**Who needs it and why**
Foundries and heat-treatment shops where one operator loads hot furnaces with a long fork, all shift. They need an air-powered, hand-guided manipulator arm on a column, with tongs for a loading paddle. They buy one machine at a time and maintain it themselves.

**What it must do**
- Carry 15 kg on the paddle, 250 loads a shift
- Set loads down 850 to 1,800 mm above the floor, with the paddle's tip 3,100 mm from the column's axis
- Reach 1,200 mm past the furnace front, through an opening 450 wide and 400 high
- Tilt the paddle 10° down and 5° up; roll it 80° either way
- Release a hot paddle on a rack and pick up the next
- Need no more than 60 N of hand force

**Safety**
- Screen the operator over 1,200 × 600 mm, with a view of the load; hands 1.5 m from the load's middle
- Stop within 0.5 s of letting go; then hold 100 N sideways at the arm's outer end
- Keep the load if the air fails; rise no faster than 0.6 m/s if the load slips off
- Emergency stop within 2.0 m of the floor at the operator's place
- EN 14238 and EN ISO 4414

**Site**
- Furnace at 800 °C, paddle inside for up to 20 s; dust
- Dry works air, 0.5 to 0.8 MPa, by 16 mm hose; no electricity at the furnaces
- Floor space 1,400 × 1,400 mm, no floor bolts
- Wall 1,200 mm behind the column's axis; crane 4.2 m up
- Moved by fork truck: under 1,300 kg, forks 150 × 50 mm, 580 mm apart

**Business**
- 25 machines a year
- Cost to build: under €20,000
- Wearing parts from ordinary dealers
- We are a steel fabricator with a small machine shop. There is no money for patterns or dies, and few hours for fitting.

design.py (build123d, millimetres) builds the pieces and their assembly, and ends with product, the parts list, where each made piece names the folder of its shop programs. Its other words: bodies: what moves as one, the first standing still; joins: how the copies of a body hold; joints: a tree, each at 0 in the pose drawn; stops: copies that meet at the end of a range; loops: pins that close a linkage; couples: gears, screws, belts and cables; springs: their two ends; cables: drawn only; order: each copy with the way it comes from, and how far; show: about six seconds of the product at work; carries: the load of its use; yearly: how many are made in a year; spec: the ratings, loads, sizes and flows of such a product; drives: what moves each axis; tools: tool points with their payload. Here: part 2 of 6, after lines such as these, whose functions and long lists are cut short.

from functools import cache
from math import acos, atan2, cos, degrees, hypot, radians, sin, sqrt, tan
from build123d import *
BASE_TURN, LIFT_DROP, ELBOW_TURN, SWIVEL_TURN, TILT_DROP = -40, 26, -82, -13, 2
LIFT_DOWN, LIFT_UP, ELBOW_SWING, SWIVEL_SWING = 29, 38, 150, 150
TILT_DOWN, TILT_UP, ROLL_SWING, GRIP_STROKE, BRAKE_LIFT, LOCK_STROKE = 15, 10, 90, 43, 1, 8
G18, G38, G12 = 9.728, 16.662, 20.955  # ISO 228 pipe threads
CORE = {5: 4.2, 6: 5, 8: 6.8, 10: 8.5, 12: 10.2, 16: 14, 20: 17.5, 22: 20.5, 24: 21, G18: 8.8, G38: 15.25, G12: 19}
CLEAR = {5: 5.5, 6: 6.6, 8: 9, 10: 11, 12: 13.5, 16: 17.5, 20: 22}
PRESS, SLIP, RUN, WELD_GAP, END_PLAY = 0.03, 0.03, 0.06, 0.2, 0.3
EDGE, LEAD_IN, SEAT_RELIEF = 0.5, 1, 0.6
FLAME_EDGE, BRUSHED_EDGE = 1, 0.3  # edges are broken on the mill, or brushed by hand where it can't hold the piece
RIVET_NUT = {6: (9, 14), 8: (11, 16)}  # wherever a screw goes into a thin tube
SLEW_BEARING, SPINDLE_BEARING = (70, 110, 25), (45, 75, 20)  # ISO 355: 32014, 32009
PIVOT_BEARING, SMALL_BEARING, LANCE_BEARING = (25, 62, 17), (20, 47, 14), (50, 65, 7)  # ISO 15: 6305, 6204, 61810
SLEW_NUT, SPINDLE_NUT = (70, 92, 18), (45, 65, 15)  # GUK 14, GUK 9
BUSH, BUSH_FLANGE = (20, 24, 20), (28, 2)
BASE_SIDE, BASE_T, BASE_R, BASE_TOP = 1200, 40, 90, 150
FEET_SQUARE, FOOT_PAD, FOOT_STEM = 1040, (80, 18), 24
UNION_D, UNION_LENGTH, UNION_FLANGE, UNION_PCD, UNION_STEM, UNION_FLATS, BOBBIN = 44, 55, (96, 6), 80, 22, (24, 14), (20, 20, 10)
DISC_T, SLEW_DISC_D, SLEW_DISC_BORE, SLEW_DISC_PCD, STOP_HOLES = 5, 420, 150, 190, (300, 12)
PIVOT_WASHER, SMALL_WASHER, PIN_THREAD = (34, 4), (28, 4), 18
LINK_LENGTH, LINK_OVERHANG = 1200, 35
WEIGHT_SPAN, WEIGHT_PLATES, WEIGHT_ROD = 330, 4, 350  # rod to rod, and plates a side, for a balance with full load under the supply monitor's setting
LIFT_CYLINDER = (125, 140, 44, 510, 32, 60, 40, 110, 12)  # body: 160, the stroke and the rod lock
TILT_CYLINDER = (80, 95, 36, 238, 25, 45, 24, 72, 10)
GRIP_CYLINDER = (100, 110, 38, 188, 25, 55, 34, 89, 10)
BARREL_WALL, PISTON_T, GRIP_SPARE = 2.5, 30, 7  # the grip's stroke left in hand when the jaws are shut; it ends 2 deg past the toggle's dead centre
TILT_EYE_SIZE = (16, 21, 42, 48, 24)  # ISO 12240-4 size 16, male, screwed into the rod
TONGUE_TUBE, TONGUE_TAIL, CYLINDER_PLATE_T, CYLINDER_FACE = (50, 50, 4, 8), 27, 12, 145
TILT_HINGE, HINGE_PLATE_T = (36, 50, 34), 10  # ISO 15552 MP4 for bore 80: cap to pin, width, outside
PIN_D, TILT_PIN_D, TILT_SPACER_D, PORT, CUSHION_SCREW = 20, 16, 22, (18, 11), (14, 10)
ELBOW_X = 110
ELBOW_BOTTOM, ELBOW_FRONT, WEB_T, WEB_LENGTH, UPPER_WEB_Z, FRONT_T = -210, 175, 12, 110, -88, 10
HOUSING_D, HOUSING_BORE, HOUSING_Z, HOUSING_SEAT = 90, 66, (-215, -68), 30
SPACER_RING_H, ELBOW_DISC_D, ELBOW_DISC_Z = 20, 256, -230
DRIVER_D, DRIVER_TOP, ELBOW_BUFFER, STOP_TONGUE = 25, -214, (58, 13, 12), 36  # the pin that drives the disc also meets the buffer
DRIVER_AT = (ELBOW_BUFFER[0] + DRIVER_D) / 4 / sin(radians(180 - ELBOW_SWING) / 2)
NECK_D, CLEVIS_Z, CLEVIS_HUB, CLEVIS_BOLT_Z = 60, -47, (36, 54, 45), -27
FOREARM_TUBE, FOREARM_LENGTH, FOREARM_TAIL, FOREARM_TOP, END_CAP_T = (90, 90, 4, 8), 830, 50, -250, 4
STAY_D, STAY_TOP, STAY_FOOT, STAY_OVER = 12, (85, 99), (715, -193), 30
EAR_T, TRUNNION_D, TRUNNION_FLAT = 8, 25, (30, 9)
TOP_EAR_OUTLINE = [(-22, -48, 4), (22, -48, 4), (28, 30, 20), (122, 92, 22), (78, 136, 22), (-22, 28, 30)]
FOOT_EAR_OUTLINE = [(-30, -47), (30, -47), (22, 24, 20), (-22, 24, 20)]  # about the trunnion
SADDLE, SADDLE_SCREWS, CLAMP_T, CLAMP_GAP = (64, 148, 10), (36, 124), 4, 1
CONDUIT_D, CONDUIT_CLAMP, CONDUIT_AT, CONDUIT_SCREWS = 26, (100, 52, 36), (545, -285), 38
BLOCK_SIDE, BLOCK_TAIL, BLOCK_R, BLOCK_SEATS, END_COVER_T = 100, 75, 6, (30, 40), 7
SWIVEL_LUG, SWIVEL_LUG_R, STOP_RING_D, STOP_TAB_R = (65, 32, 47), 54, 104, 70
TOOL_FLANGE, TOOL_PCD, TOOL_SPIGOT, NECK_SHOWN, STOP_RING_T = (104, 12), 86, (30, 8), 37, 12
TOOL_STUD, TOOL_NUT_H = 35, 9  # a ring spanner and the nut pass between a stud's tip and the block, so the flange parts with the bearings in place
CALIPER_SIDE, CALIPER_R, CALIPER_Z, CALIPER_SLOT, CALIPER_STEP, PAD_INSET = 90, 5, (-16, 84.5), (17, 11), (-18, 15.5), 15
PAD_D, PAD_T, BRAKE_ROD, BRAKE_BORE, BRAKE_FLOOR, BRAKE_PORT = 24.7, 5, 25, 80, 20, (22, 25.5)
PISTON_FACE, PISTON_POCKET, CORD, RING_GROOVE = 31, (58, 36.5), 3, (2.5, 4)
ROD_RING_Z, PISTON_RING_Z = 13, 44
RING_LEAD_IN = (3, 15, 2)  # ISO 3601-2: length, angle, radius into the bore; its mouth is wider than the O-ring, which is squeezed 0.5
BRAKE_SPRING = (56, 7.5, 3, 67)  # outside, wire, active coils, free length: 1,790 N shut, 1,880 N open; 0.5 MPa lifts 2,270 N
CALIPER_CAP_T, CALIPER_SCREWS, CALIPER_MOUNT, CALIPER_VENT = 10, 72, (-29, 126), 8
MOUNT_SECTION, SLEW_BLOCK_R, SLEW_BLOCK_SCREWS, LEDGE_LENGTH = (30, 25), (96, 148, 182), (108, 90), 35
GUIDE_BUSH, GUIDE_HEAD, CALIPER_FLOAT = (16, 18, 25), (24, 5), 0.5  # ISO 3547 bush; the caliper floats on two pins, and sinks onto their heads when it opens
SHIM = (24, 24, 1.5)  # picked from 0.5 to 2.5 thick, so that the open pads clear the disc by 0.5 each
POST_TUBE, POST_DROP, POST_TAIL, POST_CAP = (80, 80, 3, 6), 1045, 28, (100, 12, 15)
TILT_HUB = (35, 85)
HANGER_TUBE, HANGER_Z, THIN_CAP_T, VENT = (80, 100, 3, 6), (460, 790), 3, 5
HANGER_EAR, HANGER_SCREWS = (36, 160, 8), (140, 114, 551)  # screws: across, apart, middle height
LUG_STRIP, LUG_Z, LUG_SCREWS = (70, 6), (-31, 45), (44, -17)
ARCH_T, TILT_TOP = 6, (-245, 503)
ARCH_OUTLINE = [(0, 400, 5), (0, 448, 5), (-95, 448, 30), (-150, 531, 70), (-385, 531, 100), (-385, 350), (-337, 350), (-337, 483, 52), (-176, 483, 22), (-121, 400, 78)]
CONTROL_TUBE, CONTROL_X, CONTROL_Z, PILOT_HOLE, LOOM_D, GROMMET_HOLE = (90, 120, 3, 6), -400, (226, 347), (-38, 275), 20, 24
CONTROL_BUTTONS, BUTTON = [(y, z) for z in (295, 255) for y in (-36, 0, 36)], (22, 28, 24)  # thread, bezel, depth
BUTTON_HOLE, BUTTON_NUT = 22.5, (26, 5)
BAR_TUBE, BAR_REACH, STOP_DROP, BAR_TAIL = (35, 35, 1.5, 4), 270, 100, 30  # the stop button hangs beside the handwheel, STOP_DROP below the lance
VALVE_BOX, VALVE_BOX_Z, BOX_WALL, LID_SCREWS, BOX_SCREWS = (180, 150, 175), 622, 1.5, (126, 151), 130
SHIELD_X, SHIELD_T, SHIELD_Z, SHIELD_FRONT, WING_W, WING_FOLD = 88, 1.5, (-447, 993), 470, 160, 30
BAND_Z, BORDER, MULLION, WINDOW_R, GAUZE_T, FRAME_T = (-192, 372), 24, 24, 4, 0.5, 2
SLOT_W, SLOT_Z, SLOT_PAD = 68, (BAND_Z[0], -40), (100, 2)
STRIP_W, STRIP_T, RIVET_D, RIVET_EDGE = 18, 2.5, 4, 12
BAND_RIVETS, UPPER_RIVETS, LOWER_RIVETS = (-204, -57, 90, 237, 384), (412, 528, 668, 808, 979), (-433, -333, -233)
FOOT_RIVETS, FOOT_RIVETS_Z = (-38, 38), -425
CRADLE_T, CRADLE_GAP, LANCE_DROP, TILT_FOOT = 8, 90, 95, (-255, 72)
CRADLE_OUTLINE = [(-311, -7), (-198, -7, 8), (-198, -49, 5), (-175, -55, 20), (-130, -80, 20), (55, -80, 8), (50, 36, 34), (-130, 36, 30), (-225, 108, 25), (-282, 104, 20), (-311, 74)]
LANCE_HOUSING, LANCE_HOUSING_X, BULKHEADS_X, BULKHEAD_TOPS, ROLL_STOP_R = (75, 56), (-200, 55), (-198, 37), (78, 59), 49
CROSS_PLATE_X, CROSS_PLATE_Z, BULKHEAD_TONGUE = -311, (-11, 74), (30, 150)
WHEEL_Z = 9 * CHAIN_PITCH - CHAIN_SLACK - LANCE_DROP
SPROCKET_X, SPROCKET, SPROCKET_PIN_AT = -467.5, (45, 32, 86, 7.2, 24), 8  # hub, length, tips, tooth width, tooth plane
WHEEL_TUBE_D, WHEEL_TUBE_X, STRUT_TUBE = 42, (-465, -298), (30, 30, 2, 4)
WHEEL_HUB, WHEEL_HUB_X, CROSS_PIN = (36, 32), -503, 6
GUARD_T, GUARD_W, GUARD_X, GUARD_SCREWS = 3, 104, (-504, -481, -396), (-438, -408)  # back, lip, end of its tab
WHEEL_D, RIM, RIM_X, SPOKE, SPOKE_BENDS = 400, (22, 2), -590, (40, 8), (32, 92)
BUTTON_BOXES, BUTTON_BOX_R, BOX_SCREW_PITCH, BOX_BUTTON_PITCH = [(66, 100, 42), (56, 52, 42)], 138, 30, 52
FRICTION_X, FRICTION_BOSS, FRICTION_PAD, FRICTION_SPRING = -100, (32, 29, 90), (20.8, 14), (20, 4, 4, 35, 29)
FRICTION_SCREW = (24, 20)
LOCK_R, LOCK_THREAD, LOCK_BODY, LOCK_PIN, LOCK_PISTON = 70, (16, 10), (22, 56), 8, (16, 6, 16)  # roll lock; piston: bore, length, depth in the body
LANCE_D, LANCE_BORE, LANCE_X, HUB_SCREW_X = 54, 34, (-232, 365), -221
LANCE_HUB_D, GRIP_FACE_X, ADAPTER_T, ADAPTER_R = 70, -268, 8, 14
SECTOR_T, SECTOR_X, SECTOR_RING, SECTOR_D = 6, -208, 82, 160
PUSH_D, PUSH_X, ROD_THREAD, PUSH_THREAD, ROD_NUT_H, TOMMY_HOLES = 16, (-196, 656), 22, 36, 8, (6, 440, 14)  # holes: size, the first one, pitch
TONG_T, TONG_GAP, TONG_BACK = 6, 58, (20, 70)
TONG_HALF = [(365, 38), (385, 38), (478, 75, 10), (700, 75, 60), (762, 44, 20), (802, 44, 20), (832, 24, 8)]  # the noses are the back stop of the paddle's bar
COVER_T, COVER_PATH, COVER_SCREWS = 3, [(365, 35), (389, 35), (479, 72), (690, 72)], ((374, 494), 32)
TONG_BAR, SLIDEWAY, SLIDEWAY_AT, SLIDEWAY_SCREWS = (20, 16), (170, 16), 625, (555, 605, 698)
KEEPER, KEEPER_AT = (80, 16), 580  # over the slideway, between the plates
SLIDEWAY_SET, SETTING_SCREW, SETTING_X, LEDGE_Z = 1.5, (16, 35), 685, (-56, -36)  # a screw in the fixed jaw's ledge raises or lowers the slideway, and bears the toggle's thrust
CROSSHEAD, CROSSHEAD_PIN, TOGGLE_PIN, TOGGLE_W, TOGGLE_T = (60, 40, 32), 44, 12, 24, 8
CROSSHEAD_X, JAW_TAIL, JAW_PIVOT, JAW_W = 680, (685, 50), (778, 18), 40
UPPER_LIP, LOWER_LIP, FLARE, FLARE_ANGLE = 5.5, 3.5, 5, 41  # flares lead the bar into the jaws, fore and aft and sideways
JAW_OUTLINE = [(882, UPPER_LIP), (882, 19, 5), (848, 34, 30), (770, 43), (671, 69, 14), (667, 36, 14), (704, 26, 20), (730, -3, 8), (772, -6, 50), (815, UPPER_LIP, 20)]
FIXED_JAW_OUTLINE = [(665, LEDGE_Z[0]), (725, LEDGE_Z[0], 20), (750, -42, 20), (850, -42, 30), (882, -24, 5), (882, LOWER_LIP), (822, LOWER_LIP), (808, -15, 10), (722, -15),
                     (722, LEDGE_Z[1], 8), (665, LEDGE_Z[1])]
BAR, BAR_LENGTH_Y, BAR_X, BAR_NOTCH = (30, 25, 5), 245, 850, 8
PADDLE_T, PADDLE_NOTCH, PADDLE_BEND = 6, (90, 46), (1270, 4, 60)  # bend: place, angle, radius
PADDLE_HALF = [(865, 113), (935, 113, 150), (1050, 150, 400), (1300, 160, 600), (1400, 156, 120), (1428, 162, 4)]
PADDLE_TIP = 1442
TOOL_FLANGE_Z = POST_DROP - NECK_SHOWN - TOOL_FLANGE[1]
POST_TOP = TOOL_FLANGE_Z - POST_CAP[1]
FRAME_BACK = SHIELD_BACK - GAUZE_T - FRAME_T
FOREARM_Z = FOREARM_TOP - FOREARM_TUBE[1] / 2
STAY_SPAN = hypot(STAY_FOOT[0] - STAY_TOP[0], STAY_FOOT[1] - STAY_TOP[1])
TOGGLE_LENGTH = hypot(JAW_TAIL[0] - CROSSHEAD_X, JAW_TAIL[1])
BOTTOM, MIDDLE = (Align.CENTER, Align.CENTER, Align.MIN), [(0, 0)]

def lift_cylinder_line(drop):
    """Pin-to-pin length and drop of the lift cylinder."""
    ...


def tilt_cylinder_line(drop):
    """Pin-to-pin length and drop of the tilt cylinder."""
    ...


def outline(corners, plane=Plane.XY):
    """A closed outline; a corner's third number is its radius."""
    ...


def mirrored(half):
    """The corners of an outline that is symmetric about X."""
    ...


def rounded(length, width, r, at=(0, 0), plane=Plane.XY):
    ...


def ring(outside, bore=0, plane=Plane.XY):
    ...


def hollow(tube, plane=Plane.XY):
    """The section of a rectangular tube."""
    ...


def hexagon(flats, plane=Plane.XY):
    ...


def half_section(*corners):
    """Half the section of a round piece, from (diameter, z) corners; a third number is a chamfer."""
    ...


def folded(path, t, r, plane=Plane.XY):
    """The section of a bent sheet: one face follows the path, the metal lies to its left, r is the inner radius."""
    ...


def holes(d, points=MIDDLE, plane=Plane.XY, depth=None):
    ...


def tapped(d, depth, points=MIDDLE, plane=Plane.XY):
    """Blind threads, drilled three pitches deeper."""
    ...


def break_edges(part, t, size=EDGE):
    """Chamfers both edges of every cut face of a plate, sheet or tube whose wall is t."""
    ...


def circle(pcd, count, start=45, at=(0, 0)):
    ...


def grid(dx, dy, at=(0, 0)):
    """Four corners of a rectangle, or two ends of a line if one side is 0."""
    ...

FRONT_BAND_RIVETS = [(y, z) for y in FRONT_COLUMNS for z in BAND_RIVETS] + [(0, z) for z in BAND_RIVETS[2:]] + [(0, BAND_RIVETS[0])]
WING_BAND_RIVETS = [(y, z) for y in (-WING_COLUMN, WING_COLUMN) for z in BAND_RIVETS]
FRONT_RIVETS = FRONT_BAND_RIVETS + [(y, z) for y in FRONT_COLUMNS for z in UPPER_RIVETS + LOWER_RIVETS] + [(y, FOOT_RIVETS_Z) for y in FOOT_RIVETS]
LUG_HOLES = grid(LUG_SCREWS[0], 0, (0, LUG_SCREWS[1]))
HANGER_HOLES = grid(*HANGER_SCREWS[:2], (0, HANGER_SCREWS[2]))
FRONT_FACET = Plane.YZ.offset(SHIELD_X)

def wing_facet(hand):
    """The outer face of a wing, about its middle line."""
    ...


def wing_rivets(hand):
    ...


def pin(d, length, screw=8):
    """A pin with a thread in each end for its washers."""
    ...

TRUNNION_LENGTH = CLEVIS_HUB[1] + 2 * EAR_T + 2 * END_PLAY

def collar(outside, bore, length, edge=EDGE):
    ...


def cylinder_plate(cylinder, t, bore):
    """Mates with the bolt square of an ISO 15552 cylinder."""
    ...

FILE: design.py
def make_forearm():
    with BuildPart() as p:
        extrude(hollow(FOREARM_TUBE, Plane.YZ.offset(-FOREARM_TAIL)), FOREARM_TAIL + FOREARM_LENGTH - BLOCK_TAIL)
        holes(NECK_D + WELD_GAP)
        holes(DRIVER_D + WELD_GAP, [(DRIVER_AT, 0)])
        holes(CLEAR[8], [(STAY_FOOT[0], 0)], Plane.XY.offset(FOREARM_TUBE[1] / 2), FOREARM_TUBE[2])  # the saddle's middle screw takes the stay's pull here
        holes(RIVET_NUT[6][0], grid(0, CONDUIT_SCREWS, (CONDUIT_AT[0], CONDUIT_AT[1] - FOREARM_Z)), Plane.XZ.offset(FOREARM_TUBE[0] / 2), FOREARM_TUBE[2])
    return p.part


def tube_cap(tube, t, openings):
    with BuildPart() as p:
        extrude(rounded(tube[0], tube[1], tube[3]), t)
        for d, at in openings:
            holes(d, [at])
    return p.part


def make_forearm_cap():
    return tube_cap(FOREARM_TUBE, END_CAP_T, [(VENT, (0, 12 - FOREARM_TUBE[1] / 2))])


def make_swivel_block():
    seat, high = SPINDLE_BEARING[1] - PRESS, BLOCK_SIDE - BLOCK_SEATS[1]
    with BuildPart() as p:
        extrude(rounded(BLOCK_SIDE, BLOCK_SIDE, BLOCK_R, (0, BLOCK_SIDE / 2), Plane.YZ.offset(-BLOCK_TAIL)), BLOCK_TAIL + BLOCK_SIDE / 2)
        revolve(half_section((0, 0), (seat + 2 * LEAD_IN, 0), (seat, LEAD_IN), (seat, BLOCK_SEATS[0]), (HOUSING_BORE, BLOCK_SEATS[0]), (HOUSING_BORE, high), (seat, high),
                             (seat, BLOCK_SIDE - LEAD_IN), (seat + 2 * LEAD_IN, BLOCK_SIDE), (0, BLOCK_SIDE)), Axis.Z, mode=Mode.SUBTRACT)
    return p.part


DRAG_DROP = NECK_SHOWN - STOP_RING_T / 2


def make_swivel_lug():
    """It ends the swivel's swing, and holds the pad that drags on the stop ring's rim."""
    length, _, height = SWIVEL_LUG
    with BuildPart() as p:
        Box(*SWIVEL_LUG, align=BOTTOM)
        holes(CORE[FRICTION_SCREW[0]], [(0, height - DRAG_DROP)], Plane.YZ)
        holes(FRICTION_SCREW[0], [(0, height - DRAG_DROP)], Plane.YZ.offset(-length / 2), FRICTION_SCREW[1] + 8)
    return p.part


def make_clevis_hub():
    with BuildPart() as p:
        add(collar(CLEVIS_HUB[1], CLEVIS_HUB[0], CLEVIS_HUB[2]))
        holes(CLEAR[10], [(0, CLEVIS_BOLT_Z - CLEVIS_Z)], Plane.XZ)
    return p.part


def make_top_ear():
    with BuildPart() as p:
        extrude(outline(TOP_EAR_OUTLINE), EAR_T)
        holes(TRUNNION_D + END_PLAY, [STAY_TOP])
        holes(CLEAR[10], [(0, CLEVIS_BOLT_Z)])
    return p.part


def make_foot_ear():
    with BuildPart() as p:
        extrude(outline(FOOT_EAR_OUTLINE), EAR_T)
        holes(TRUNNION_D + END_PLAY)
    return p.part


def make_trunnion():
    with BuildPart() as p:
        add(pin(TRUNNION_D, TRUNNION_LENGTH))  # its end washers keep it in both ears
        with Locations((TRUNNION_FLAT[1], 0)):
            Box(TRUNNION_D, TRUNNION_D, TRUNNION_FLAT[0], align=(Align.MIN, Align.CENTER, Align.CENTER), mode=Mode.SUBTRACT)
        holes(STAY_D + 0.5, plane=Plane.YZ)
    return p.part


def tie_rod(d, length):
    with BuildPart() as p:
        revolve(half_section((0, 0), (d, 0, 1.5), (d, length, 1.5), (0, length)), Axis.Z)
    return p.part


def make_stay():
    return tie_rod(STAY_D, round(STAY_SPAN) + 2 * STAY_OVER)


def make_saddle():
    with BuildPart() as p:
        extrude(rounded(*SADDLE[:2], 5), SADDLE[2])
        holes(8, grid(*SADDLE_SCREWS) + MIDDLE)
    return p.part


CLAMP_HALF = [(SADDLE[1] / 2, -CLAMP_GAP), (FOREARM_TUBE[0] / 2 + END_PLAY, -CLAMP_GAP), (FOREARM_TUBE[0] / 2 + END_PLAY, -FOREARM_TUBE[1])]
CLAMP_PATH = CLAMP_HALF + [(-y, z) for y, z in reversed(CLAMP_HALF)]


def make_saddle_strap():
    with BuildPart() as p:
        extrude(folded(CLAMP_PATH, CLAMP_T, CLAMP_T + 1, Plane.YZ), SADDLE[0] / 2, both=True)
        holes(CLEAR[8], grid(*SADDLE_SCREWS))
    return p.part


# ======== Brake caliper: a spring shuts it, air under the piston opens it

PAD_BACK = DISC_T / 2 + PAD_T


def ring_lead_in(bore, mouth):
    """Corners of the cone that leads an O-ring down into a bore."""
    length, angle, r = RING_LEAD_IN
    return [(bore / 2, mouth - length, r), (bore / 2 + length * tan(radians(angle)), mouth)]


def make_brake_body():
    low, top = CALIPER_Z
    with BuildPart() as p:
        extrude(rounded(CALIPER_SIDE, CALIPER_SIDE, CALIPER_R, plane=Plane.XY.offset(low)), top - low)
        revolve(outline([(0, -PAD_BACK), (BRAKE_ROD / 2, -PAD_BACK), *ring_lead_in(BRAKE_ROD, BRAKE_FLOOR), (BRAKE_BORE / 2, BRAKE_FLOOR),
                         *ring_lead_in(BRAKE_BORE, top), (0, top)], Plane.XZ), Axis.Z, mode=Mode.SUBTRACT)
        with Locations((CALIPER_SLOT[0], 0)):
            Box(CALIPER_SIDE, CALIPER_SIDE, CALIPER_SLOT[1], align=(Align.MAX, Align.CENTER, Align.CENTER), mode=Mode.SUBTRACT)
        with Locations((CALIPER_STEP[0], 0, CALIPER_STEP[1])):  # the elbow's disc driver passes here
            Box(CALIPER_SIDE, CALIPER_SIDE, CALIPER_SIDE, align=(Align.MAX, Align.CENTER, Align.MAX), mode=Mode.SUBTRACT)
        tapped(6, 27, grid(CALIPER_SCREWS, CALIPER_SCREWS), Plane.XY.offset(top))  # the screws catch before the spring is loaded
        holes(G18, [BRAKE_PORT], Plane.XZ.offset(-CALIPER_SIDE / 2), CALIPER_SIDE / 5)  # ISO 228 G1/8
    return p.part


def make_brake_piston():
    rod, head, top = BRAKE_ROD - 2 * RUN, BRAKE_BORE - 2 * RUN, CALIPER_Z[1] - BRAKE_LIFT
    with BuildPart() as p:
        revolve(half_section((0, PAD_BACK), (rod, PAD_BACK, EDGE), (rod, PISTON_FACE), (head, PISTON_FACE, LEAD_IN), (head, top, EDGE),
                             (PISTON_POCKET[0], top, EDGE), PISTON_POCKET, (0, PISTON_POCKET[1])), Axis.Z)
        for d, z in ((BRAKE_ROD, ROD_RING_Z), (BRAKE_BORE, PISTON_RING_Z)):  # ISO 3601-2 grooves for a 3 mm cord
            extrude(ring(d, d - 2 * RING_GROOVE[0], Plane.XY.offset(z)), RING_GROOVE[1] / 2, both=True, mode=Mode.SUBTRACT)
    return p.part


def coil(outside, wire, fitted):
    with BuildPart() as p:
        extrude(ring(outside, outside - 2 * wire), fitted)
    return p.part


BRAKE_SPRING_FITTED = CALIPER_Z[1] - PISTON_POCKET[1]


def make_brake_spring():
    return coil(*BRAKE_SPRING[:2], BRAKE_SPRING_FITTED)


CALIPER_MOUNTS = grid(0, CALIPER_MOUNT[1], (CALIPER_MOUNT[0], 0))


def make_brake_cap():
    """Its two ears carry the guide pins."""
    half, reach = CALIPER_SIDE / 2, (CALIPER_MOUNT[1] + MOUNT_SECTION[0]) / 2
    outer = half + 2 * CALIPER_MOUNT[0]
    with BuildPart() as p:
        extrude(outline(mirrored([(half, half, CALIPER_R), (outer, half, CALIPER_R), (outer, reach, CALIPER_R), (-half, reach, CALIPER_R)])), CALIPER_CAP_T)
        holes(CLEAR[6], grid(CALIPER_SCREWS, CALIPER_SCREWS))
        holes(CLEAR[10], CALIPER_MOUNTS)
        holes(CALIPER_VENT)
    return p.part


def make_brake_shim():
    with BuildPart() as p:
        extrude(rounded(*SHIM[:2], 2), SHIM[2])
        holes(CLEAR[10])
    return p.part


def make_guide_pin():
    (flats, head), d, length = GUIDE_HEAD, GUIDE_BUSH[0] - RUN, GUIDE_BUSH[2] + 3
    with BuildPart() as p:
        extrude(hexagon(flats), head)
        revolve(half_section((0, -length), (d, -length, LEAD_IN), (d, 0), (0, 0)), Axis.Z)
        tapped(10, 16, plane=Plane.XY.offset(head))
    return p.part


def make_slew_brake_block():
    """A fork round the brake's body."""
    (back, crotch, tips), (inner, outer) = SLEW_BLOCK_R, ((CALIPER_MOUNT[1] + s * MOUNT_SECTION[0]) / 2 for s in (-1, 1))
    with BuildPart() as p:
        extrude(outline(mirrored([(back, outer, CALIPER_R), (tips, outer, CALIPER_R), (tips, inner, CALIPER_R), (crotch, inner, CALIPER_R)])), MOUNT_SECTION[1])
        holes(CLEAR[10], grid(0, SLEW_BLOCK_SCREWS[1], (SLEW_BLOCK_SCREWS[0], 0)))
        holes(GUIDE_BUSH[1], [(SLEW_DISC_D / 2 - PAD_INSET + x, y) for x, y in CALIPER_MOUNTS])
    return p.part


def make_elbow_brake_block():
    with BuildPart() as p:
        with Locations((ELBOW_FRONT - ELBOW_X, 0)):
            Box(LEDGE_LENGTH, *MOUNT_SECTION, align=(Align.MIN, Align.CENTER, Align.MIN))
        holes(GUIDE_BUSH[1], [(ELBOW_DISC_D / 2 - PAD_INSET + CALIPER_MOUNT[0], 0)])
    return p.part


# ======== Tool frame and shield

SWIVEL_LOWER_Z = POST_DROP + BLOCK_SEATS[0] - SPINDLE_BEARING[2]
SWIVEL_UPPER_Z = POST_DROP + BLOCK_SIDE - BLOCK_SEATS[1]
SWIVEL_NUT_Z = SWIVEL_UPPER_Z + SPINDLE_BEARING[2]


def make_swivel_spindle():
    (flange, t), seat, spigot = TOOL_FLANGE, SPINDLE_BEARING[0] + PRESS, TOOL_SPIGOT[0] - END_PLAY
    shoulder, nut, top = (z - TOOL_FLANGE_Z for z in (SWIVEL_LOWER_Z, SWIVEL_NUT_Z, SWIVEL_NUT_Z + SPINDLE_NUT[2] + 2))
    with BuildPart() as p:
        revolve(half_section((0, -TOOL_SPIGOT[1]), (spigot, -TOOL_SPIGOT[1], LEAD_IN), (spigot, 0), (flange, 0, EDGE), (flange, t, EDGE), (NECK_D, t),
                             (NECK_D, shoulder, LEAD_IN), (seat, shoulder), (seat, nut - 4), (SPINDLE_NUT[0], nut - 3), (SPINDLE_NUT[0], top, 1.2), (0, top)), Axis.Z)
        holes(CLEAR[10], circle(TOOL_PCD, 4))
    return p.part


def make_swivel_stop():
    half = radians(180 - SWIVEL_SWING)
    flank = [(r * cos(half) + SWIVEL_LUG[1] / 2 * sin(half), r * sin(half) - SWIVEL_LUG[1] / 2 * cos(half)) for r in (TOOL_PCD / 2, STOP_TAB_R)]
    with BuildPart() as p:
        extrude(ring(STOP_RING_D), STOP_RING_T)
        extrude(outline(mirrored([flank[0], (*flank[1], 2)])), STOP_RING_T)
        holes(NECK_D + 1)
        holes(CLEAR[10], circle(TOOL_PCD, 4))
    return p.part


def make_post_cap():
    with BuildPart() as p:
        extrude(rounded(POST_CAP[0], POST_CAP[0], POST_CAP[2]), POST_CAP[1])
        holes(TOOL_SPIGOT[0])
        holes(10, circle(TOOL_PCD, 4))
    return p.part


def make_post():
    with BuildPart() as p:
        extrude(hollow(POST_TUBE, Plane.XY.offset(-POST_TAIL)), POST_TAIL + POST_TOP)
        break_edges(p, POST_TUBE[2], BRUSHED_EDGE)
        holes(TILT_HUB[0] + WELD_GAP, plane=Plane.XZ)
        holes(RIVET_NUT[6][0], grid(0, BOX_SCREWS, (0, VALVE_BOX_Z)), Plane.YZ.offset(-POST_TUBE[0] / 2), POST_TUBE[2])
    return p.part


def make_tilt_hub():
    return collar(TILT_HUB[0], BUSH[1], TILT_HUB[1])


def make_hanger():
    with BuildPart() as p:
        extrude(hollow(HANGER_TUBE), HANGER_Z[1] - HANGER_Z[0] - 2 * THIN_CAP_T)
    return p.part


def make_hanger_cap():
    return tube_cap(HANGER_TUBE, THIN_CAP_T, [(VENT, (12 - HANGER_TUBE[0] / 2, 0))])


def make_hanger_ear():
    with BuildPart() as p:
        Box(*HANGER_EAR, align=(Align.MIN, Align.CENTER, Align.MIN))
        holes(6, grid(0, HANGER_SCREWS[1], ((HANGER_SCREWS[0] - HANGER_TUBE[1]) / 2, 0)))
    return p.part


LUG_PATH = [(FRAME_BACK, LUG_Z[0]), (FRAME_BACK, LUG_Z[1]), (POST_TUBE[0] / 2, LUG_Z[1])]


def make_shield_lug():
    with BuildPart() as p:
        extrude(folded(LUG_PATH, LUG_STRIP[1], LUG_STRIP[1] + 1, Plane.XZ), LUG_STRIP[0] / 2, both=True)
        holes(6, LUG_HOLES, Plane.YZ)
    return p.part


def make_arch():
    with BuildPart() as p:
        extrude(outline(ARCH_OUTLINE), ARCH_T)
        break_edges(p, ARCH_T, BRUSHED_EDGE)
        holes(TILT_PIN_D, [TILT_TOP])
    return p.part


def make_control_box():
    with BuildPart() as p:
        extrude(hollow(CONTROL_TUBE, Plane.XY.offset(CONTROL_Z[0])), CONTROL_Z[1] - CONTROL_Z[0])
        holes(BUTTON_HOLE, CONTROL_BUTTONS, Plane.YZ.offset(-CONTROL_TUBE[0] / 2), CONTROL_TUBE[2])  # M22 x 1.5 panel valves
        holes(GROMMET_HOLE, [PILOT_HOLE], Plane.YZ.offset(CONTROL_TUBE[0] / 2), CONTROL_TUBE[2])
    return p.part


BAR_X_AT = min(c[0] for c in ARCH_OUTLINE) - BAR_TUBE[0] / 2


def make_control_cap():
    return tube_cap(CONTROL_TUBE, THIN_CAP_T, [(BUTTON[0], (BAR_X_AT - CONTROL_X, 0))])


BAR_Z = CONTROL_Z[1] + THIN_CAP_T + BAR_TUBE[1] / 2
BAR_DROP, ARM_LENGTH = BAR_Z + LANCE_DROP + STOP_DROP, BAR_REACH + CONTROL_TUBE[1] / 2


def mitred_bar(plane, *ends):
    """A length of the bar's tube, sawn to the mitre at the corner where arm and bar meet."""
    w = BAR_TUBE[0]
    extrude(hollow(BAR_TUBE, plane), LINK_LENGTH, both=True)
    extrude(outline([(-w, w), (w, -w), *ends], Plane.YZ), w, both=True, mode=Mode.INTERSECT)


def make_control_arm():
    """It lies across the control box, behind the arches, and carries the bar out past the handwheel."""
    w = BAR_TUBE[0]
    with BuildPart() as p:
        mitred_bar(Plane.XZ, (ARM_LENGTH, -w), (ARM_LENGTH, w))
        holes(BUTTON[0], [(0, BAR_REACH)], Plane.XY.offset(-BAR_TUBE[1] / 2), BAR_TUBE[2])
    return p.part


def make_control_bar():
    """It keeps the stop button under 2.0 m with the arm fully up."""
    w, end = BAR_TUBE[0], -BAR_DROP - BAR_TAIL
    with BuildPart() as p:
        mitred_bar(Plane.XY, (w, end), (-w, end))
        holes(BUTTON_HOLE, [(0, -BAR_DROP)], Plane.YZ.offset(-BAR_TUBE[0] / 2), BAR_TUBE[2])
    return p.part


WING_TIP = (SHIELD_X - WING_W * sin(radians(WING_FOLD)), SHIELD_FRONT / 2 + WING_W * cos(radians(WING_FOLD)))
SHIELD_PATH = [(WING_TIP[0], -WING_TIP[1]), (SHIELD_X, -SHIELD_FRONT / 2), (SHIELD_X, SHIELD_FRONT / 2), WING_TIP]
BAND_MIDDLE, BAND_H = sum(BAND_Z) / 2, BAND_Z[1] - BAND_Z[0]


def front_openings(plane, windows=True):
    """The lance's slot and the two windows beside the mullion."""
    edge, pad = SHIELD_FRONT / 2 - BORDER, SLOT_PAD[0] / 2
    window = [(pad, BAND_Z[0]), (edge, BAND_Z[0]), (edge, BAND_Z[1]), (MULLION / 2, BAND_Z[1]), (MULLION / 2, SLOT_PAD[1]), (pad, SLOT_PAD[1])]
    extrude(rounded(SLOT_W, SLOT_Z[1] - SLOT_Z[0], WINDOW_R, (0, sum(SLOT_Z) / 2), plane), 2 * FRAME_T, both=True, mode=Mode.SUBTRACT)
    for hand in (-1, 1) if windows else ():
        extrude(outline([(hand * y, z, WINDOW_R) for y, z in window], plane), 2 * FRAME_T, both=True, mode=Mode.SUBTRACT)


def wing_window(plane):
    extrude(rounded(WING_W - 2 * BORDER, BAND_H, WINDOW_R, (0, BAND_MIDDLE), plane), 2 * FRAME_T, both=True, mode=Mode.SUBTRACT)


def make_shield(brushed=True):
    with BuildPart() as p:
        extrude(folded(SHIELD_PATH, SHIELD_T, SHIELD_T, Plane.XY.offset(SHIELD_Z[0])), SHIELD_Z[1] - SHIELD_Z[0])
        front_openings(FRONT_FACET)
        extrude(rounded(HANGER_TUBE[1] + 4, HANGER_Z[1] - HANGER_Z[0] + 4, 2, (0, sum(HANGER_Z) / 2), FRONT_FACET), -SHIELD_T, mode=Mode.SUBTRACT)
        for hand in (-1, 1):
            wing_window(wing_facet(hand))
        if brushed:
            break_edges(p, SHIELD_T, BRUSHED_EDGE)
        holes(CLEAR[6], HANGER_HOLES + LUG_HOLES, FRONT_FACET, SHIELD_T)
        holes(RIVET_D + 0.2, FRONT_RIVETS, FRONT_FACET, SHIELD_T)
        for hand in (-1, 1):
            holes(RIVET_D + 0.2, wing_rivets(hand), wing_facet(hand), SHIELD_T)
    return p.part


def band_panel(width, t):
    extrude(rounded(width - 6, BAND_H + 2 * BORDER, 2, (0, BAND_MIDDLE)), t)


def make_front_frame():
    with BuildPart() as p:
        band_panel(SHIELD_FRONT, FRAME_T)
        front_openings(Plane.XY)
        break_edges(p, FRAME_T, BRUSHED_EDGE)
        holes(RIVET_D + 0.2, FRONT_BAND_RIVETS)
        holes(CLEAR[6], LUG_HOLES)
    return p.part


def make_wing_frame():
    with BuildPart() as p:
        band_panel(WING_W, FRAME_T)
        wing_window(Plane.XY)
        break_edges(p, FRAME_T, BRUSHED_EDGE)
        holes(RIVET_D + 0.2, WING_BAND_RIVETS)
    return p.part


def stiffener(rivets):
    with BuildPart() as p:
        extrude(rounded(STRIP_W, rivets[-1] - rivets[0] + 2 * RIVET_EDGE, 2, (0, (rivets[0] + rivets[-1]) / 2)), STRIP_T)
        break_edges(p, STRIP_T, BRUSHED_EDGE)
        holes(RIVET_D + 0.2, [(0, z) for z in rivets])
    return p.part


def make_upper_strip():
    return stiffener(UPPER_RIVETS)


def make_lower_strip():
    return stiffener(LOWER_RIVETS)


def make_foot_strip():
    return stiffener(FOOT_RIVETS)


# ======== Cradle and handwheel

def make_cradle_plate():
    with BuildPart() as p:
        extrude(outline(CRADLE_OUTLINE), CRADLE_T)
        break_edges(p, CRADLE_T, BRUSHED_EDGE)
        holes(PIN_D)
        holes(TILT_PIN_D, [TILT_FOOT])
    return p.part


def bulkhead_outline(top):
    half = CRADLE_GAP / 2
    return outline([(-half, -half - 2, 40), (half, -half - 2, 40), (half, top), (-half, top)])


def make_front_bulkhead():
    with BuildPart() as p:
        extrude(bulkhead_outline(BULKHEAD_TOPS[1]), CRADLE_T)
        holes(LANCE_HOUSING[0] + WELD_GAP)
    return p.part


def make_rear_bulkhead():
    width, reach = BULKHEAD_TONGUE
    with BuildPart() as p:
        extrude(bulkhead_outline(BULKHEAD_TOPS[0]), CRADLE_T)
        extrude(rounded(width, reach, width / 2 - 1, (0, -reach / 2)), CRADLE_T)
        holes(LANCE_HOUSING[0] + WELD_GAP)
        holes(8, [(0, ROLL_STOP_R)])
        holes(LOCK_THREAD[0], [(0, -LOCK_R)])
    return p.part


def make_cross_plate():
    with BuildPart() as p:
        extrude(outline([(s * CRADLE_GAP / 2, z) for s, z in zip((-1, 1, 1, -1), sorted(2 * CROSS_PLATE_Z))]), CRADLE_T)
        holes(WHEEL_TUBE_D + WELD_GAP, [(0, WHEEL_Z)])
    return p.part

def make_lance_housing():
    (outside, bore), (rear, front), seat, width = LANCE_HOUSING, LANCE_HOUSING_X, LANCE_BEARING[1] - PRESS, LANCE_BEARING[2]
    with BuildPart() as p:
        revolve(half_section((seat, rear, EDGE), (outside, rear, EDGE), (outside, front, EDGE), (seat, front, EDGE),
                             (seat, front - width), (bore, front - width), (bore, rear + width), (seat, rear + width)), Axis.Z)
        holes(FRICTION_BOSS[0] + WELD_GAP, [(0, FRICTION_X)], Plane.XZ.offset(-outside / 2), outside / 2)
    return p.part


def make_friction_boss():
    outside, inner, outer = FRICTION_BOSS
    with BuildPart() as p:
        add(collar(outside, CORE[FRICTION_SCREW[0]], outer - inner))
        holes(FRICTION_SCREW[0], [(0, 0, outer - inner)], depth=FRICTION_SCREW[1] + 8)
    return p.part


def make_friction_spring():
    return coil(*FRICTION_SPRING[:2], FRICTION_SPRING[4])


def make_wheel_tube():
    return collar(WHEEL_TUBE_D, BUSH[1], WHEEL_TUBE_X[1] - WHEEL_TUBE_X[0])


def make_wheel_strut():
    with BuildPart() as p:
        extrude(hollow(STRUT_TUBE), CROSS_PLATE_X - WHEEL_TUBE_X[0] - 4)
        holes(RIVET_NUT[6][0], [(0, CROSS_PLATE_X - x) for x in GUARD_SCREWS], Plane.XZ.offset(-STRUT_TUBE[1] / 2), STRUT_TUBE[2])
    return p.part


STRUT_TOP = WHEEL_TUBE_D / 2 + STRUT_TUBE[1]
GUARD_FLOOR = -WHEEL_Z - LANCE_DROP - STRUT_TOP
GUARD_PATH = [(GUARD_X[1], GUARD_FLOOR), (GUARD_X[0], GUARD_FLOOR), (GUARD_X[0], STRUT_TOP), (GUARD_X[2], STRUT_TOP)]


def make_chain_guard():
    back, lip, end = GUARD_X
    plan = [(back - 10, GUARD_W / 2), (lip, GUARD_W / 2, 5), (lip, STRUT_TUBE[0] / 2, 5), (end, STRUT_TUBE[0] / 2, 5)]
    with BuildPart() as p:
        extrude(folded(GUARD_PATH, GUARD_T, GUARD_T, Plane.XZ), GUARD_W / 2, both=True)
        extrude(outline(mirrored(plan)), WHEEL_D, both=True, mode=Mode.INTERSECT)
        holes(WHEEL_HUB[0] + 4, plane=Plane.YZ.offset(back))
        holes(CLEAR[6], [(x, 0) for x in GUARD_SCREWS])
    return p.part


def make_eye_spacer():
    return collar(TILT_SPACER_D, TILT_PIN_D + WELD_GAP, (CRADLE_GAP - TILT_EYE_SIZE[1]) / 2 - 0.5)


def make_hinge_spacer():
    return collar(TILT_SPACER_D, TILT_PIN_D + WELD_GAP, (POST_TUBE[1] - TILT_HINGE[1]) / 2 - 0.5)


WHEEL_SHAFT_X = (WHEEL_HUB_X - WHEEL_HUB[1], WHEEL_TUBE_X[1] + BUSH_FLANGE[1] + END_PLAY)
WHEEL_PIN_X = WHEEL_HUB_X - WHEEL_HUB[1] / 2
GRIP_REAR_X = GRIP_FACE_X - GRIP_CYLINDER[3]


def make_wheel_shaft():
    d, (rear, front) = PIN_D - RUN, WHEEL_SHAFT_X
    with BuildPart() as p:
        revolve(half_section((0, rear), (d, rear, LEAD_IN), (d, front, LEAD_IN), (0, front)), Axis.Z)
        tapped(8, PIN_THREAD, plane=Plane.XY.offset(front))
        holes(CROSS_PIN, [(0, WHEEL_PIN_X), (0, SPROCKET_X - SPROCKET_PIN_AT)], Plane.XZ)
    return p.part


def make_wheel_hub():
    with BuildPart() as p:
        add(collar(WHEEL_HUB[0], PIN_D, WHEEL_HUB[1]))
        holes(CROSS_PIN, [(0, WHEEL_HUB[1] / 2)], Plane.XZ)
    return p.part


def make_wheel_rim():
    with BuildPart() as p:
        Torus((WHEEL_D - RIM[0]) / 2, RIM[0] / 2)
        Torus((WHEEL_D - RIM[0]) / 2, RIM[0] / 2 - RIM[1], mode=Mode.SUBTRACT)
    return p.part


SPOKE_HALF = [(RIM_X + SPOKE[1] / 2, WHEEL_D / 2 - RIM[0]), (RIM_X + SPOKE[1] / 2, SPOKE_BENDS[1]), (WHEEL_SHAFT_X[0], SPOKE_BENDS[0])]
SPOKE_PATH = [(x, -y) for x, y in SPOKE_HALF] + SPOKE_HALF[::-1]


def make_wheel_spoke(brushed=True):
    with BuildPart() as p:
        extrude(folded(SPOKE_PATH, SPOKE[1], SPOKE[1] + 2), SPOKE[0] / 2, both=True)
        if brushed:
            break_edges(p, SPOKE[1], BRUSHED_EDGE)
        extrude(ring(WHEEL_D - 2 * RIM[0] - WELD_GAP, plane=Plane.YZ), 2 * RIM_X, mode=Mode.INTERSECT)
        holes(CLEAR[5], [h for hand in (-1, 1) for h in grid(BOX_SCREW_PITCH, 0, (hand * BUTTON_BOX_R, 0))], Plane.YZ.offset(RIM_X), SPOKE[1])
    return p.part


# ======== Lance, tongs and paddle

def make_lance():
    (rear, front), seat, shoulder = LANCE_X, LANCE_BEARING[0] - 0.01, LANCE_HOUSING_X[1]
    with BuildPart() as p:
        revolve(half_section((LANCE_BORE, rear), (seat, rear, LEAD_IN), (seat, shoulder), (LANCE_D, shoulder), (LANCE_D, front), (LANCE_BORE, front)), Axis.Z)
        holes(8, [(0, HUB_SCREW_X)], Plane.XZ)
    return p.part


HUB_FLAT = LANCE_HUB_D / 2 - 2


def make_lance_hub():
    bore, nose, front = LANCE_BEARING[0] + SLIP, GRIP_CYLINDER[5] + WELD_GAP, LANCE_HOUSING_X[0]
    with BuildPart() as p:
        revolve(half_section((nose, GRIP_FACE_X, EDGE), (LANCE_HUB_D, GRIP_FACE_X, EDGE), (LANCE_HUB_D, front - 2), (LANCE_D, front - 2), (LANCE_D, front),
                             (bore, front, EDGE), (bore, LANCE_X[0] - 1), (nose, LANCE_X[0] - 1)), Axis.Z)
        holes(CLEAR[8] - 0.6, [(0, HUB_SCREW_X)], Plane.XZ)
        for hand in (-1, 1):  # spot faces
            holes(15, [(0, HUB_SCREW_X)], Plane.XZ.offset(hand * LANCE_HUB_D / 2), LANCE_HUB_D / 2 - HUB_FLAT)
    return p.part


def make_roll_sector():
    """Its two flanks meet the head of the stop screw; the lock's pin drops into its hole when the paddle is level."""
    with BuildPart() as p:
        extrude(ring(SECTOR_D), SECTOR_T)
        with Locations((0, -13 / 2)):
            Box(SECTOR_D, SECTOR_D, SECTOR_T, align=(Align.CENTER, Align.MIN, Align.MIN), mode=Mode.SUBTRACT)
        extrude(ring(SECTOR_RING), SECTOR_T)
        holes(LANCE_HUB_D + WELD_GAP)
        holes(LOCK_PIN + 0.5, [(0, -LOCK_R)])
    return p.part


def make_grip_plate():
    return cylinder_plate(GRIP_CYLINDER, ADAPTER_T, LANCE_HUB_D + WELD_GAP)


def make_sprocket_plate():
    return cylinder_plate(GRIP_CYLINDER, ADAPTER_T, PIN_D + WELD_GAP)


def make_sprocket_stub():
    d, rear = PIN_D - SLIP, SPROCKET_X - SPROCKET[1]
    with BuildPart() as p:
        revolve(half_section((0, rear), (d, rear, LEAD_IN), (d, GRIP_REAR_X - 2, LEAD_IN), (0, GRIP_REAR_X - 2)), Axis.Z)
        holes(CROSS_PIN, [(0, SPROCKET_X - SPROCKET_PIN_AT)], Plane.XZ)
    return p.part


def make_push_rod():
    """A tommy bar in its three cross holes screws it into the crosshead."""
    d, first, pitch = TOMMY_HOLES
    with BuildPart() as p:
        add(tie_rod(PUSH_D, PUSH_X[1] - PUSH_X[0]))
        for k in range(3):
            holes(d, [(0, first + k * pitch - PUSH_X[0])], Plane.XZ.rotated((0, 0, 60 * k)))
    return p.part


SLIDEWAY_Z = -CROSSHEAD[2] / 2 - SLIDEWAY[1] / 2 - RUN
SLIDEWAY_HOLES = [(x, SLIDEWAY_Z) for x in SLIDEWAY_SCREWS]
KEEPER_Z = (CROSSHEAD[2] + KEEPER[1]) / 2 + SLIDEWAY_SET + 1
KEEPER_HOLES = [(x, KEEPER_Z) for x in SLIDEWAY_SCREWS[:2]]


def make_tong_plate():
    with BuildPart() as p:
        extrude(outline(mirrored(TONG_HALF)), TONG_T)
        break_edges(p, TONG_T)
        holes(PIN_D, [JAW_PIVOT])
        holes(CLEAR[8], KEEPER_HOLES)
        with BuildSketch(), Locations(*SLIDEWAY_HOLES):
            SlotCenterToCenter(2 * SLIDEWAY_SET - 1, CLEAR[8], rotation=90)
        extrude(amount=TONG_T, mode=Mode.SUBTRACT)
    return p.part


def make_tong_back():
    with BuildPart() as p:
        Box(TONG_GAP, TONG_BACK[1], TONG_BACK[0], align=BOTTOM)
        holes(PUSH_D + 1)
        for hand in (-1, 1):
            tapped(6, 12, grid(COVER_SCREWS[1], 0, (0, COVER_SCREWS[0][0] - LANCE_X[1])), Plane.XZ.offset(hand * TONG_BACK[1] / 2))
    return p.part


def make_tong_bar():
    with BuildPart() as p:
        Box(TONG_BAR[0], TONG_GAP, TONG_BAR[1], align=(Align.CENTER, Align.CENTER, Align.MAX))
        holes(6, grid(0, COVER_SCREWS[1]))
    return p.part


def make_tong_cover(brushed=True):
    with BuildPart() as p:
        extrude(folded(COVER_PATH, COVER_T, COVER_T + 1, Plane.XZ), TONG_GAP / 2 - 0.5, both=True)
        if brushed:
            break_edges(p, COVER_T, BRUSHED_EDGE)
        holes(CLEAR[6], [h for x in COVER_SCREWS[0] for h in grid(0, COVER_SCREWS[1], (x, 0))])
    return p.part


def guide_bar(section, middle, screws):
    with BuildPart() as p:
        Box(*section, TONG_GAP)
        for end in (-1, 1):
            tapped(8, 14, [(x - middle, 0) for x, _ in screws], Plane.XY.offset(end * TONG_GAP / 2))
    return p.part


def make_slideway():
    return guide_bar(SLIDEWAY, SLIDEWAY_AT, SLIDEWAY_HOLES)


def make_crosshead_keeper():
    """It keeps the crosshead down while that pulls the jaw open."""
    return guide_bar(KEEPER, KEEPER_AT, KEEPER_HOLES)


def make_crosshead():
    with BuildPart() as p:
        with Locations((-CROSSHEAD_PIN, 0)):
            Box(*CROSSHEAD, align=(Align.MIN, Align.CENTER, Align.CENTER))
        holes(TOGGLE_PIN, plane=Plane.XZ)
        tapped(PUSH_D, ROD_THREAD, plane=Plane.YZ.offset(-CROSSHEAD_PIN))
    return p.part


def make_toggle_link():
    with BuildPart() as p:
        with BuildSketch():
            SlotCenterToCenter(TOGGLE_LENGTH, TOGGLE_W)
        extrude(amount=TOGGLE_T)
        holes(TOGGLE_PIN, grid(TOGGLE_LENGTH, 0))
    return p.part


def make_toggle_pin():
    d, end = TOGGLE_PIN - RUN, TONG_GAP / 2 - 0.5
    with BuildPart() as p:
        revolve(half_section((0, -end), (d, -end, EDGE), (d, end, EDGE), (0, end)), Axis.Z)
    return p.part


JAW_RECESS, NOTCH_W, FLARE_DEPTH = BAR[0] + 0.6, TONG_GAP + 0.6, FLARE / tan(radians(FLARE_ANGLE))
NOTCH_FLOOR = BAR_NOTCH - BAR[1] / 2


def flared(middle, width, floor, mouth, plane=Plane.XY):
    """The section of a slot whose flanks flare toward its mouth."""
    knee = mouth + (FLARE_DEPTH if floor > mouth else -FLARE_DEPTH)
    flank = [(width / 2, floor), (width / 2, knee), (width / 2 + FLARE, mouth)]
    return outline([(middle + x, y) for x, y in flank] + [(middle - x, y) for x, y in reversed(flank)], plane)


def make_moving_jaw():
    with BuildPart() as p:
        extrude(outline(JAW_OUTLINE), JAW_W)
        extrude(flared(BAR_X, JAW_RECESS, BAR[1] / 2, UPPER_LIP), JAW_W, mode=Mode.SUBTRACT)
        holes(PIN_D, [JAW_PIVOT])
        holes(TOGGLE_PIN, [JAW_TAIL])
    return p.part


def make_fixed_jaw():
    with BuildPart() as p:
        extrude(outline(FIXED_JAW_OUTLINE), TONG_GAP)
        extrude(flared(BAR_X, JAW_RECESS, NOTCH_FLOOR, LOWER_LIP), TONG_GAP, mode=Mode.SUBTRACT)
        holes(SETTING_SCREW[0], [(SETTING_X, TONG_GAP / 2)], Plane.XZ)
    return p.part


def make_pivot_spacer():
    with BuildPart() as p:
        extrude(ring(SMALL_WASHER[0] + 8, PIN_D + END_PLAY), TOGGLE_T)
    return p.part


def make_paddle_bar():
    with BuildPart() as p:
        extrude(rounded(*BAR), BAR_LENGTH_Y / 2, both=True)
        extrude(flared(0, NOTCH_W, NOTCH_FLOOR, -BAR[1] / 2, Plane.ZY), BAR[0], both=True, mode=Mode.SUBTRACT)  # the fixed jaw lies in this notch
    return p.part


PADDLE_ROOT = PADDLE_HALF[0][0]
PADDLE_END = Pos(PADDLE_BEND[0], 0, -PADDLE_T / 2) * Rot(0, PADDLE_BEND[1], 0) * Pos(-PADDLE_BEND[0], 0, 0)
PADDLE_PATH = [(PADDLE_ROOT, -PADDLE_T / 2), (PADDLE_BEND[0], -PADDLE_T / 2), tuple((PADDLE_END * Pos(PADDLE_TIP + 10, 0, 0)).position)[::2]]


def make_paddle(brushed=True):
    x, angle, r = PADDLE_BEND
    setback = r * tan(radians(angle / 2))
    knee, hinge = Plane.YZ.offset(x - setback), Axis((x - setback, 0, -PADDLE_T / 2 - r), (0, 1, 0))
    blade = [(u - 2 * setback * (u > x), *rest) for u, *rest in [*PADDLE_HALF, (PADDLE_TIP, 0, 1200)]]
    with BuildPart() as flat:
        extrude(outline(mirrored(blade), Plane.XY.offset(-PADDLE_T / 2)), PADDLE_T)
        extrude(rounded(2 * PADDLE_NOTCH[1], PADDLE_NOTCH[0], 4, (PADDLE_ROOT, 0)), BAR[0], both=True, mode=Mode.SUBTRACT)
        if brushed:
            break_edges(flat, PADDLE_T, BRUSHED_EDGE)
    tip, root = flat.part.solid().split(knee, Keep.BOTH)
    with BuildPart() as p:
        add(root)
        revolve(p.faces().sort_by(Axis.X)[-1], hinge, angle)
        add(tip.rotate(hinge, angle))
    return p.part


# ======== Bought pieces

CAP_HEAD = {5: 8.5, 6: 10, 8: 13, 10: 16, 12: 18}
BUTTON_HEAD = {5: (9.5, 2.75), 6: (10.5, 3.3), 8: (14, 4.4), 10: (17.5, 5.5)}
HEXAGON = {10: (16, 8.4), 12: (18, 10.8), 20: (30, 18), 24: (36, 21.5)}
WASHER = {12: (13, 24, 2.5), 20: (21, 37, 3)}
RING_GAP = 0.1


@cache
def make_cap_screw(d, length):
    with BuildPart() as p:
        revolve(half_section((0, -length), (d, -length, 0.6), (d, 0), (CAP_HEAD[d], 0), (CAP_HEAD[d], d, d / 10), (0, d)), Axis.Z)
        extrude(hexagon(0.8 * d, Plane.XY.offset(d)), -0.55 * d, mode=Mode.SUBTRACT)
    return p.part


@cache
def make_button_screw(d, length):
    head, h = BUTTON_HEAD[d]
    with BuildPart() as p:
        revolve(half_section((0, -length), (d, -length, 0.6), (d, 0), (head, 0), (head, 0.15 * h), (0.9 * head, 0.4 * h), (0.7 * head, 0.75 * h), (0.42 * head, h), (0, h)), Axis.Z)
        extrude(hexagon(0.6 * d, Plane.XY.offset(h)), -0.6 * h, mode=Mode.SUBTRACT)
    return p.part


@cache
def make_hex_bolt(d, length, head):
    with BuildPart() as p:
        extrude(hexagon(HEXAGON[d][0]), head)
        extrude(ring(d), -length)
    return p.part


@cache
def make_set_screw(d, length):
    with BuildPart() as p:
        extrude(ring(d), -length)
        extrude(hexagon(d / 2), -0.4 * length, mode=Mode.SUBTRACT)
    return p.part


@cache
def make_nut(d, insert=False):
    flats, h = HEXAGON[d]
    with BuildPart() as p:
        extrude(hexagon(flats), h)
        if insert:
            extrude(ring(0.9 * flats, plane=Plane.XY.offset(h)), 0.3 * d)
        holes(d)
    return p.part


@cache
def make_tool_stud():
    with BuildPart() as p:
        revolve(half_section((0, -POST_CAP[1]), (10, -POST_CAP[1], 0.6), (10, TOOL_STUD, 0.6), (0, TOOL_STUD)), Axis.Z)
    return p.part


@cache
def make_tool_nut():
    with BuildPart() as p:
        extrude(hexagon(HEXAGON[10][0]), TOOL_NUT_H - 2)
        extrude(ring(HEXAGON[10][0] - 1), TOOL_NUT_H)
        holes(10)
    return p.part


@cache
def make_washer(d):
    with BuildPart() as p:
        extrude(ring(WASHER[d][1], WASHER[d][0]), WASHER[d][2])
    return p.part


@cache
def make_thin_nut():
    with BuildPart() as p:
        extrude(hexagon(1.5 * PUSH_D), ROD_NUT_H)
        holes(PUSH_D)
    return p.part


@cache
def make_rivet_nut(d):
    with BuildPart() as p:  # drawn without its flush head and the bulge behind the wall
        extrude(ring(RIVET_NUT[d][0], d), -RIVET_NUT[d][1])
    return p.part


@cache
def make_spring_pin(length):
    d = CROSS_PIN + PRESS
    with BuildPart() as p:  # drawn as fitted, its slit shut
        revolve(half_section((0.6 * d, 0), (d, 0, EDGE), (d, length, EDGE), (0.6 * d, length)), Axis.Z)
    return p.part


def make_weight_rod():
    with BuildPart() as p:
        extrude(ring(20), -WEIGHT_ROD)
    return p.part


@cache
def make_rivet():
    grip, head, h = SHIELD_T + STRIP_T, 7, 2.4
    with BuildPart() as p:
        revolve(half_section((0, -grip - h), (head / 2, -grip - 0.85 * h), (0.85 * head, -grip - h / 2), (head, -grip), (RIVET_D, -grip),
                             (RIVET_D, 0), (head, 0), (0.85 * head, h / 2), (head / 2, 0.85 * h), (0, h)), Axis.Z)
    return p.part


@cache
def make_o_ring(bore):
    with BuildPart() as p:
        Torus((bore + CORD) / 2, CORD / 2)
    return p.part


def raceway(bearing, taper, gap=0):
    """Where the rings meet: over the rollers of a tapered bearing, whose large end is at z = 0, or over the balls."""
    bore, outside, width = bearing
    depth = outside - bore
    if taper:
        return [(bore + depth / 2 + taper + gap, 0), (bore + depth / 2 - taper + gap, width)]
    return [(bore + k * depth + gap, z * width) for k, z in ((0.32, 0.02), (0.32, 0.2), (0.7, 0.35), (0.7, 0.65), (0.32, 0.8), (0.32, 0.98))]


@cache
def make_inner_ring(bearing, taper=0):
    bore, _, width = bearing
    track = raceway(bearing, taper)
    with BuildPart() as p:
        revolve(half_section((bore, 0), (track[0][0], 0), *track[1:-1], (track[-1][0], width), (bore, width)), Axis.Z)
    return p.part


@cache
def make_outer_ring(bearing, taper=0):
    bore, outside, width = bearing
    track, lip = raceway(bearing, taper, RING_GAP), outside - 0.25 * (outside - bore)
    sealed = [] if taper else [(lip, track[-1][1]), (lip, width), (lip, 0), (lip, track[0][1])]
    with BuildPart() as p:
        revolve(half_section(*track, *sealed[:2], (outside, width), (outside, 0), *sealed[2:]), Axis.Z)
    return p.part


@cache
def make_lip_seal(seal):
    bore, outside, width = seal
    with BuildPart() as p:
        revolve(half_section((outside, 0), (outside, width), (bore + 2, width), (bore, 2), (bore, 1), (bore + 3, 1), (bore + 5, width - 2), (outside - 4, width - 2), (outside - 4, 0)), Axis.Z)
    return p.part


def make_end_cover():
    d = SPINDLE_BEARING[1]
    with BuildPart() as p:
        revolve(half_section((d, 0), (d, END_COVER_T, EDGE), (0, END_COVER_T), (0, END_COVER_T - 2), (d - 4, END_COVER_T - 2), (d - 4, 0)), Axis.Z)
    return p.part


@cache
def make_lock_nut(nut):
    bore, outside, width = nut
    with BuildPart() as p:
        revolve(half_section((bore, 0), (outside, 0, 3), (outside, width, EDGE), (bore, width)), Axis.Z)
        with PolarLocations(outside / 2, 4):
            Box(5, 6, width, align=BOTTOM, mode=Mode.SUBTRACT)
    return p.part


@cache
def make_bush():
    (bore, outside, length), (flange, t) = (BUSH[0], BUSH[1] + PRESS, BUSH[2]), BUSH_FLANGE
    with BuildPart() as p:
        revolve(half_section((bore, t - length), (outside, t - length, EDGE), (outside, 0), (flange, 0), (flange, t), (bore, t, EDGE)), Axis.Z)
    return p.part


@cache
def make_levelling_foot():
    d, h = FOOT_PAD
    with BuildPart() as p:
        revolve(half_section((0, 0), (d, 0), (d, h / 2), (FOOT_STEM + 10, h), (FOOT_STEM, h), (FOOT_STEM, BASE_TOP - 3, LEAD_IN), (0, BASE_TOP - 3)), Axis.Z)
        extrude(hexagon(HEXAGON[20][0], Plane.XY.offset(h)), 14)
    return p.part


def make_bumper(sizes, stud_d, edge):
    d, h, stud = sizes
    with BuildPart() as p:
        revolve(half_section((0, -stud), (stud_d, -stud), (stud_d, 0), (d, 0), (d, h, edge), (0, h)), Axis.Z)
    return p.part


@cache
def make_bobbin():
    with BuildPart() as p:
        add(make_bumper(BOBBIN, 6, EDGE))
        holes(6, plane=Plane.XY.offset(BOBBIN[1]), depth=8)
    return p.part


@cache
def make_flat_ring(outside, bore, t):
    with BuildPart() as p:
        extrude(ring(outside, bore), t)
    return p.part


def barrel(cylinder, start, stroke):
    """Tube, caps and nose, along X from the rear face; the piston's room is as long as its stroke allows."""
    bore, cap, cap_length, length, rod, nose, nose_length, square, bolt = cylinder
    with BuildPart() as p:
        extrude(ring(bore + 2 * BARREL_WALL, plane=Plane.YZ.offset(start)), length)
        for x in (start, start + length - cap_length):
            extrude(rounded(cap, cap, ADAPTER_R, plane=Plane.YZ.offset(x)), cap_length)
        extrude(ring(nose, plane=Plane.YZ.offset(start + length)), nose_length)
        extrude(ring(bore, plane=Plane.YZ.offset(start + cap_length)), stroke + PISTON_T, mode=Mode.SUBTRACT)
        extrude(ring(rod + RING_GAP, plane=Plane.YZ.offset(start + cap_length)), length + nose_length, mode=Mode.SUBTRACT)
        for x in (start, start + length):
            holes(bolt, grid(square, square), Plane.YZ.offset(x), 2 * bolt)
    return p.part


def cap_middles(cylinder, start):
    """Where the rear and the front port lie along a cylinder."""
    return start + cylinder[2] / 2, start + cylinder[3] - cylinder[2] / 2


def piston_rod(cylinder, piston_at, end, eye=None):
    bore, rod = cylinder[0], cylinder[4]
    with BuildPart() as p:
        extrude(ring(bore - RING_GAP, plane=Plane.YZ.offset(piston_at)), PISTON_T)
        extrude(ring(rod, plane=Plane.YZ.offset(piston_at)), end - piston_at - (eye[3] if eye else 0))
        if eye:
            hole, width, outside, reach, flats = eye
            extrude(hexagon(flats, Plane.YZ.offset(end - reach)), flats / 3)
            extrude(ring(width - 2, plane=Plane.YZ.offset(end)), -reach)
            with Locations(Plane.XZ), Locations((end, 0)):
                Cylinder(outside / 2, width)
                Hole(hole / 2)
        else:
            holes(PUSH_D, plane=Plane.YZ.offset(end), depth=ROD_THREAD + 2)
    return p.part


LIFT_SPAN, LIFT_SLOPE = lift_cylinder_line(LIFT_DROP)
TILT_SPAN, TILT_SLOPE = tilt_cylinder_line(TILT_DROP)
LIFT_TRAVEL = [lift_cylinder_line(a)[0] - LIFT_SPAN for a in (LIFT_DOWN, -LIFT_UP)]
TILT_TRAVEL = [tilt_cylinder_line(a)[0] - TILT_SPAN for a in (TILT_DOWN, -TILT_UP)]
LIFT_STROKE, TILT_STROKE = (high - low for low, high in (LIFT_TRAVEL, TILT_TRAVEL))  # ordered to these lengths, so that both ends are cushioned
LIFT_PORTS, TILT_PORTS, GRIP_PORTS = cap_middles(LIFT_CYLINDER, CYLINDER_FACE), cap_middles(TILT_CYLINDER, TILT_HINGE[0]), cap_middles(GRIP_CYLINDER, GRIP_REAR_X)
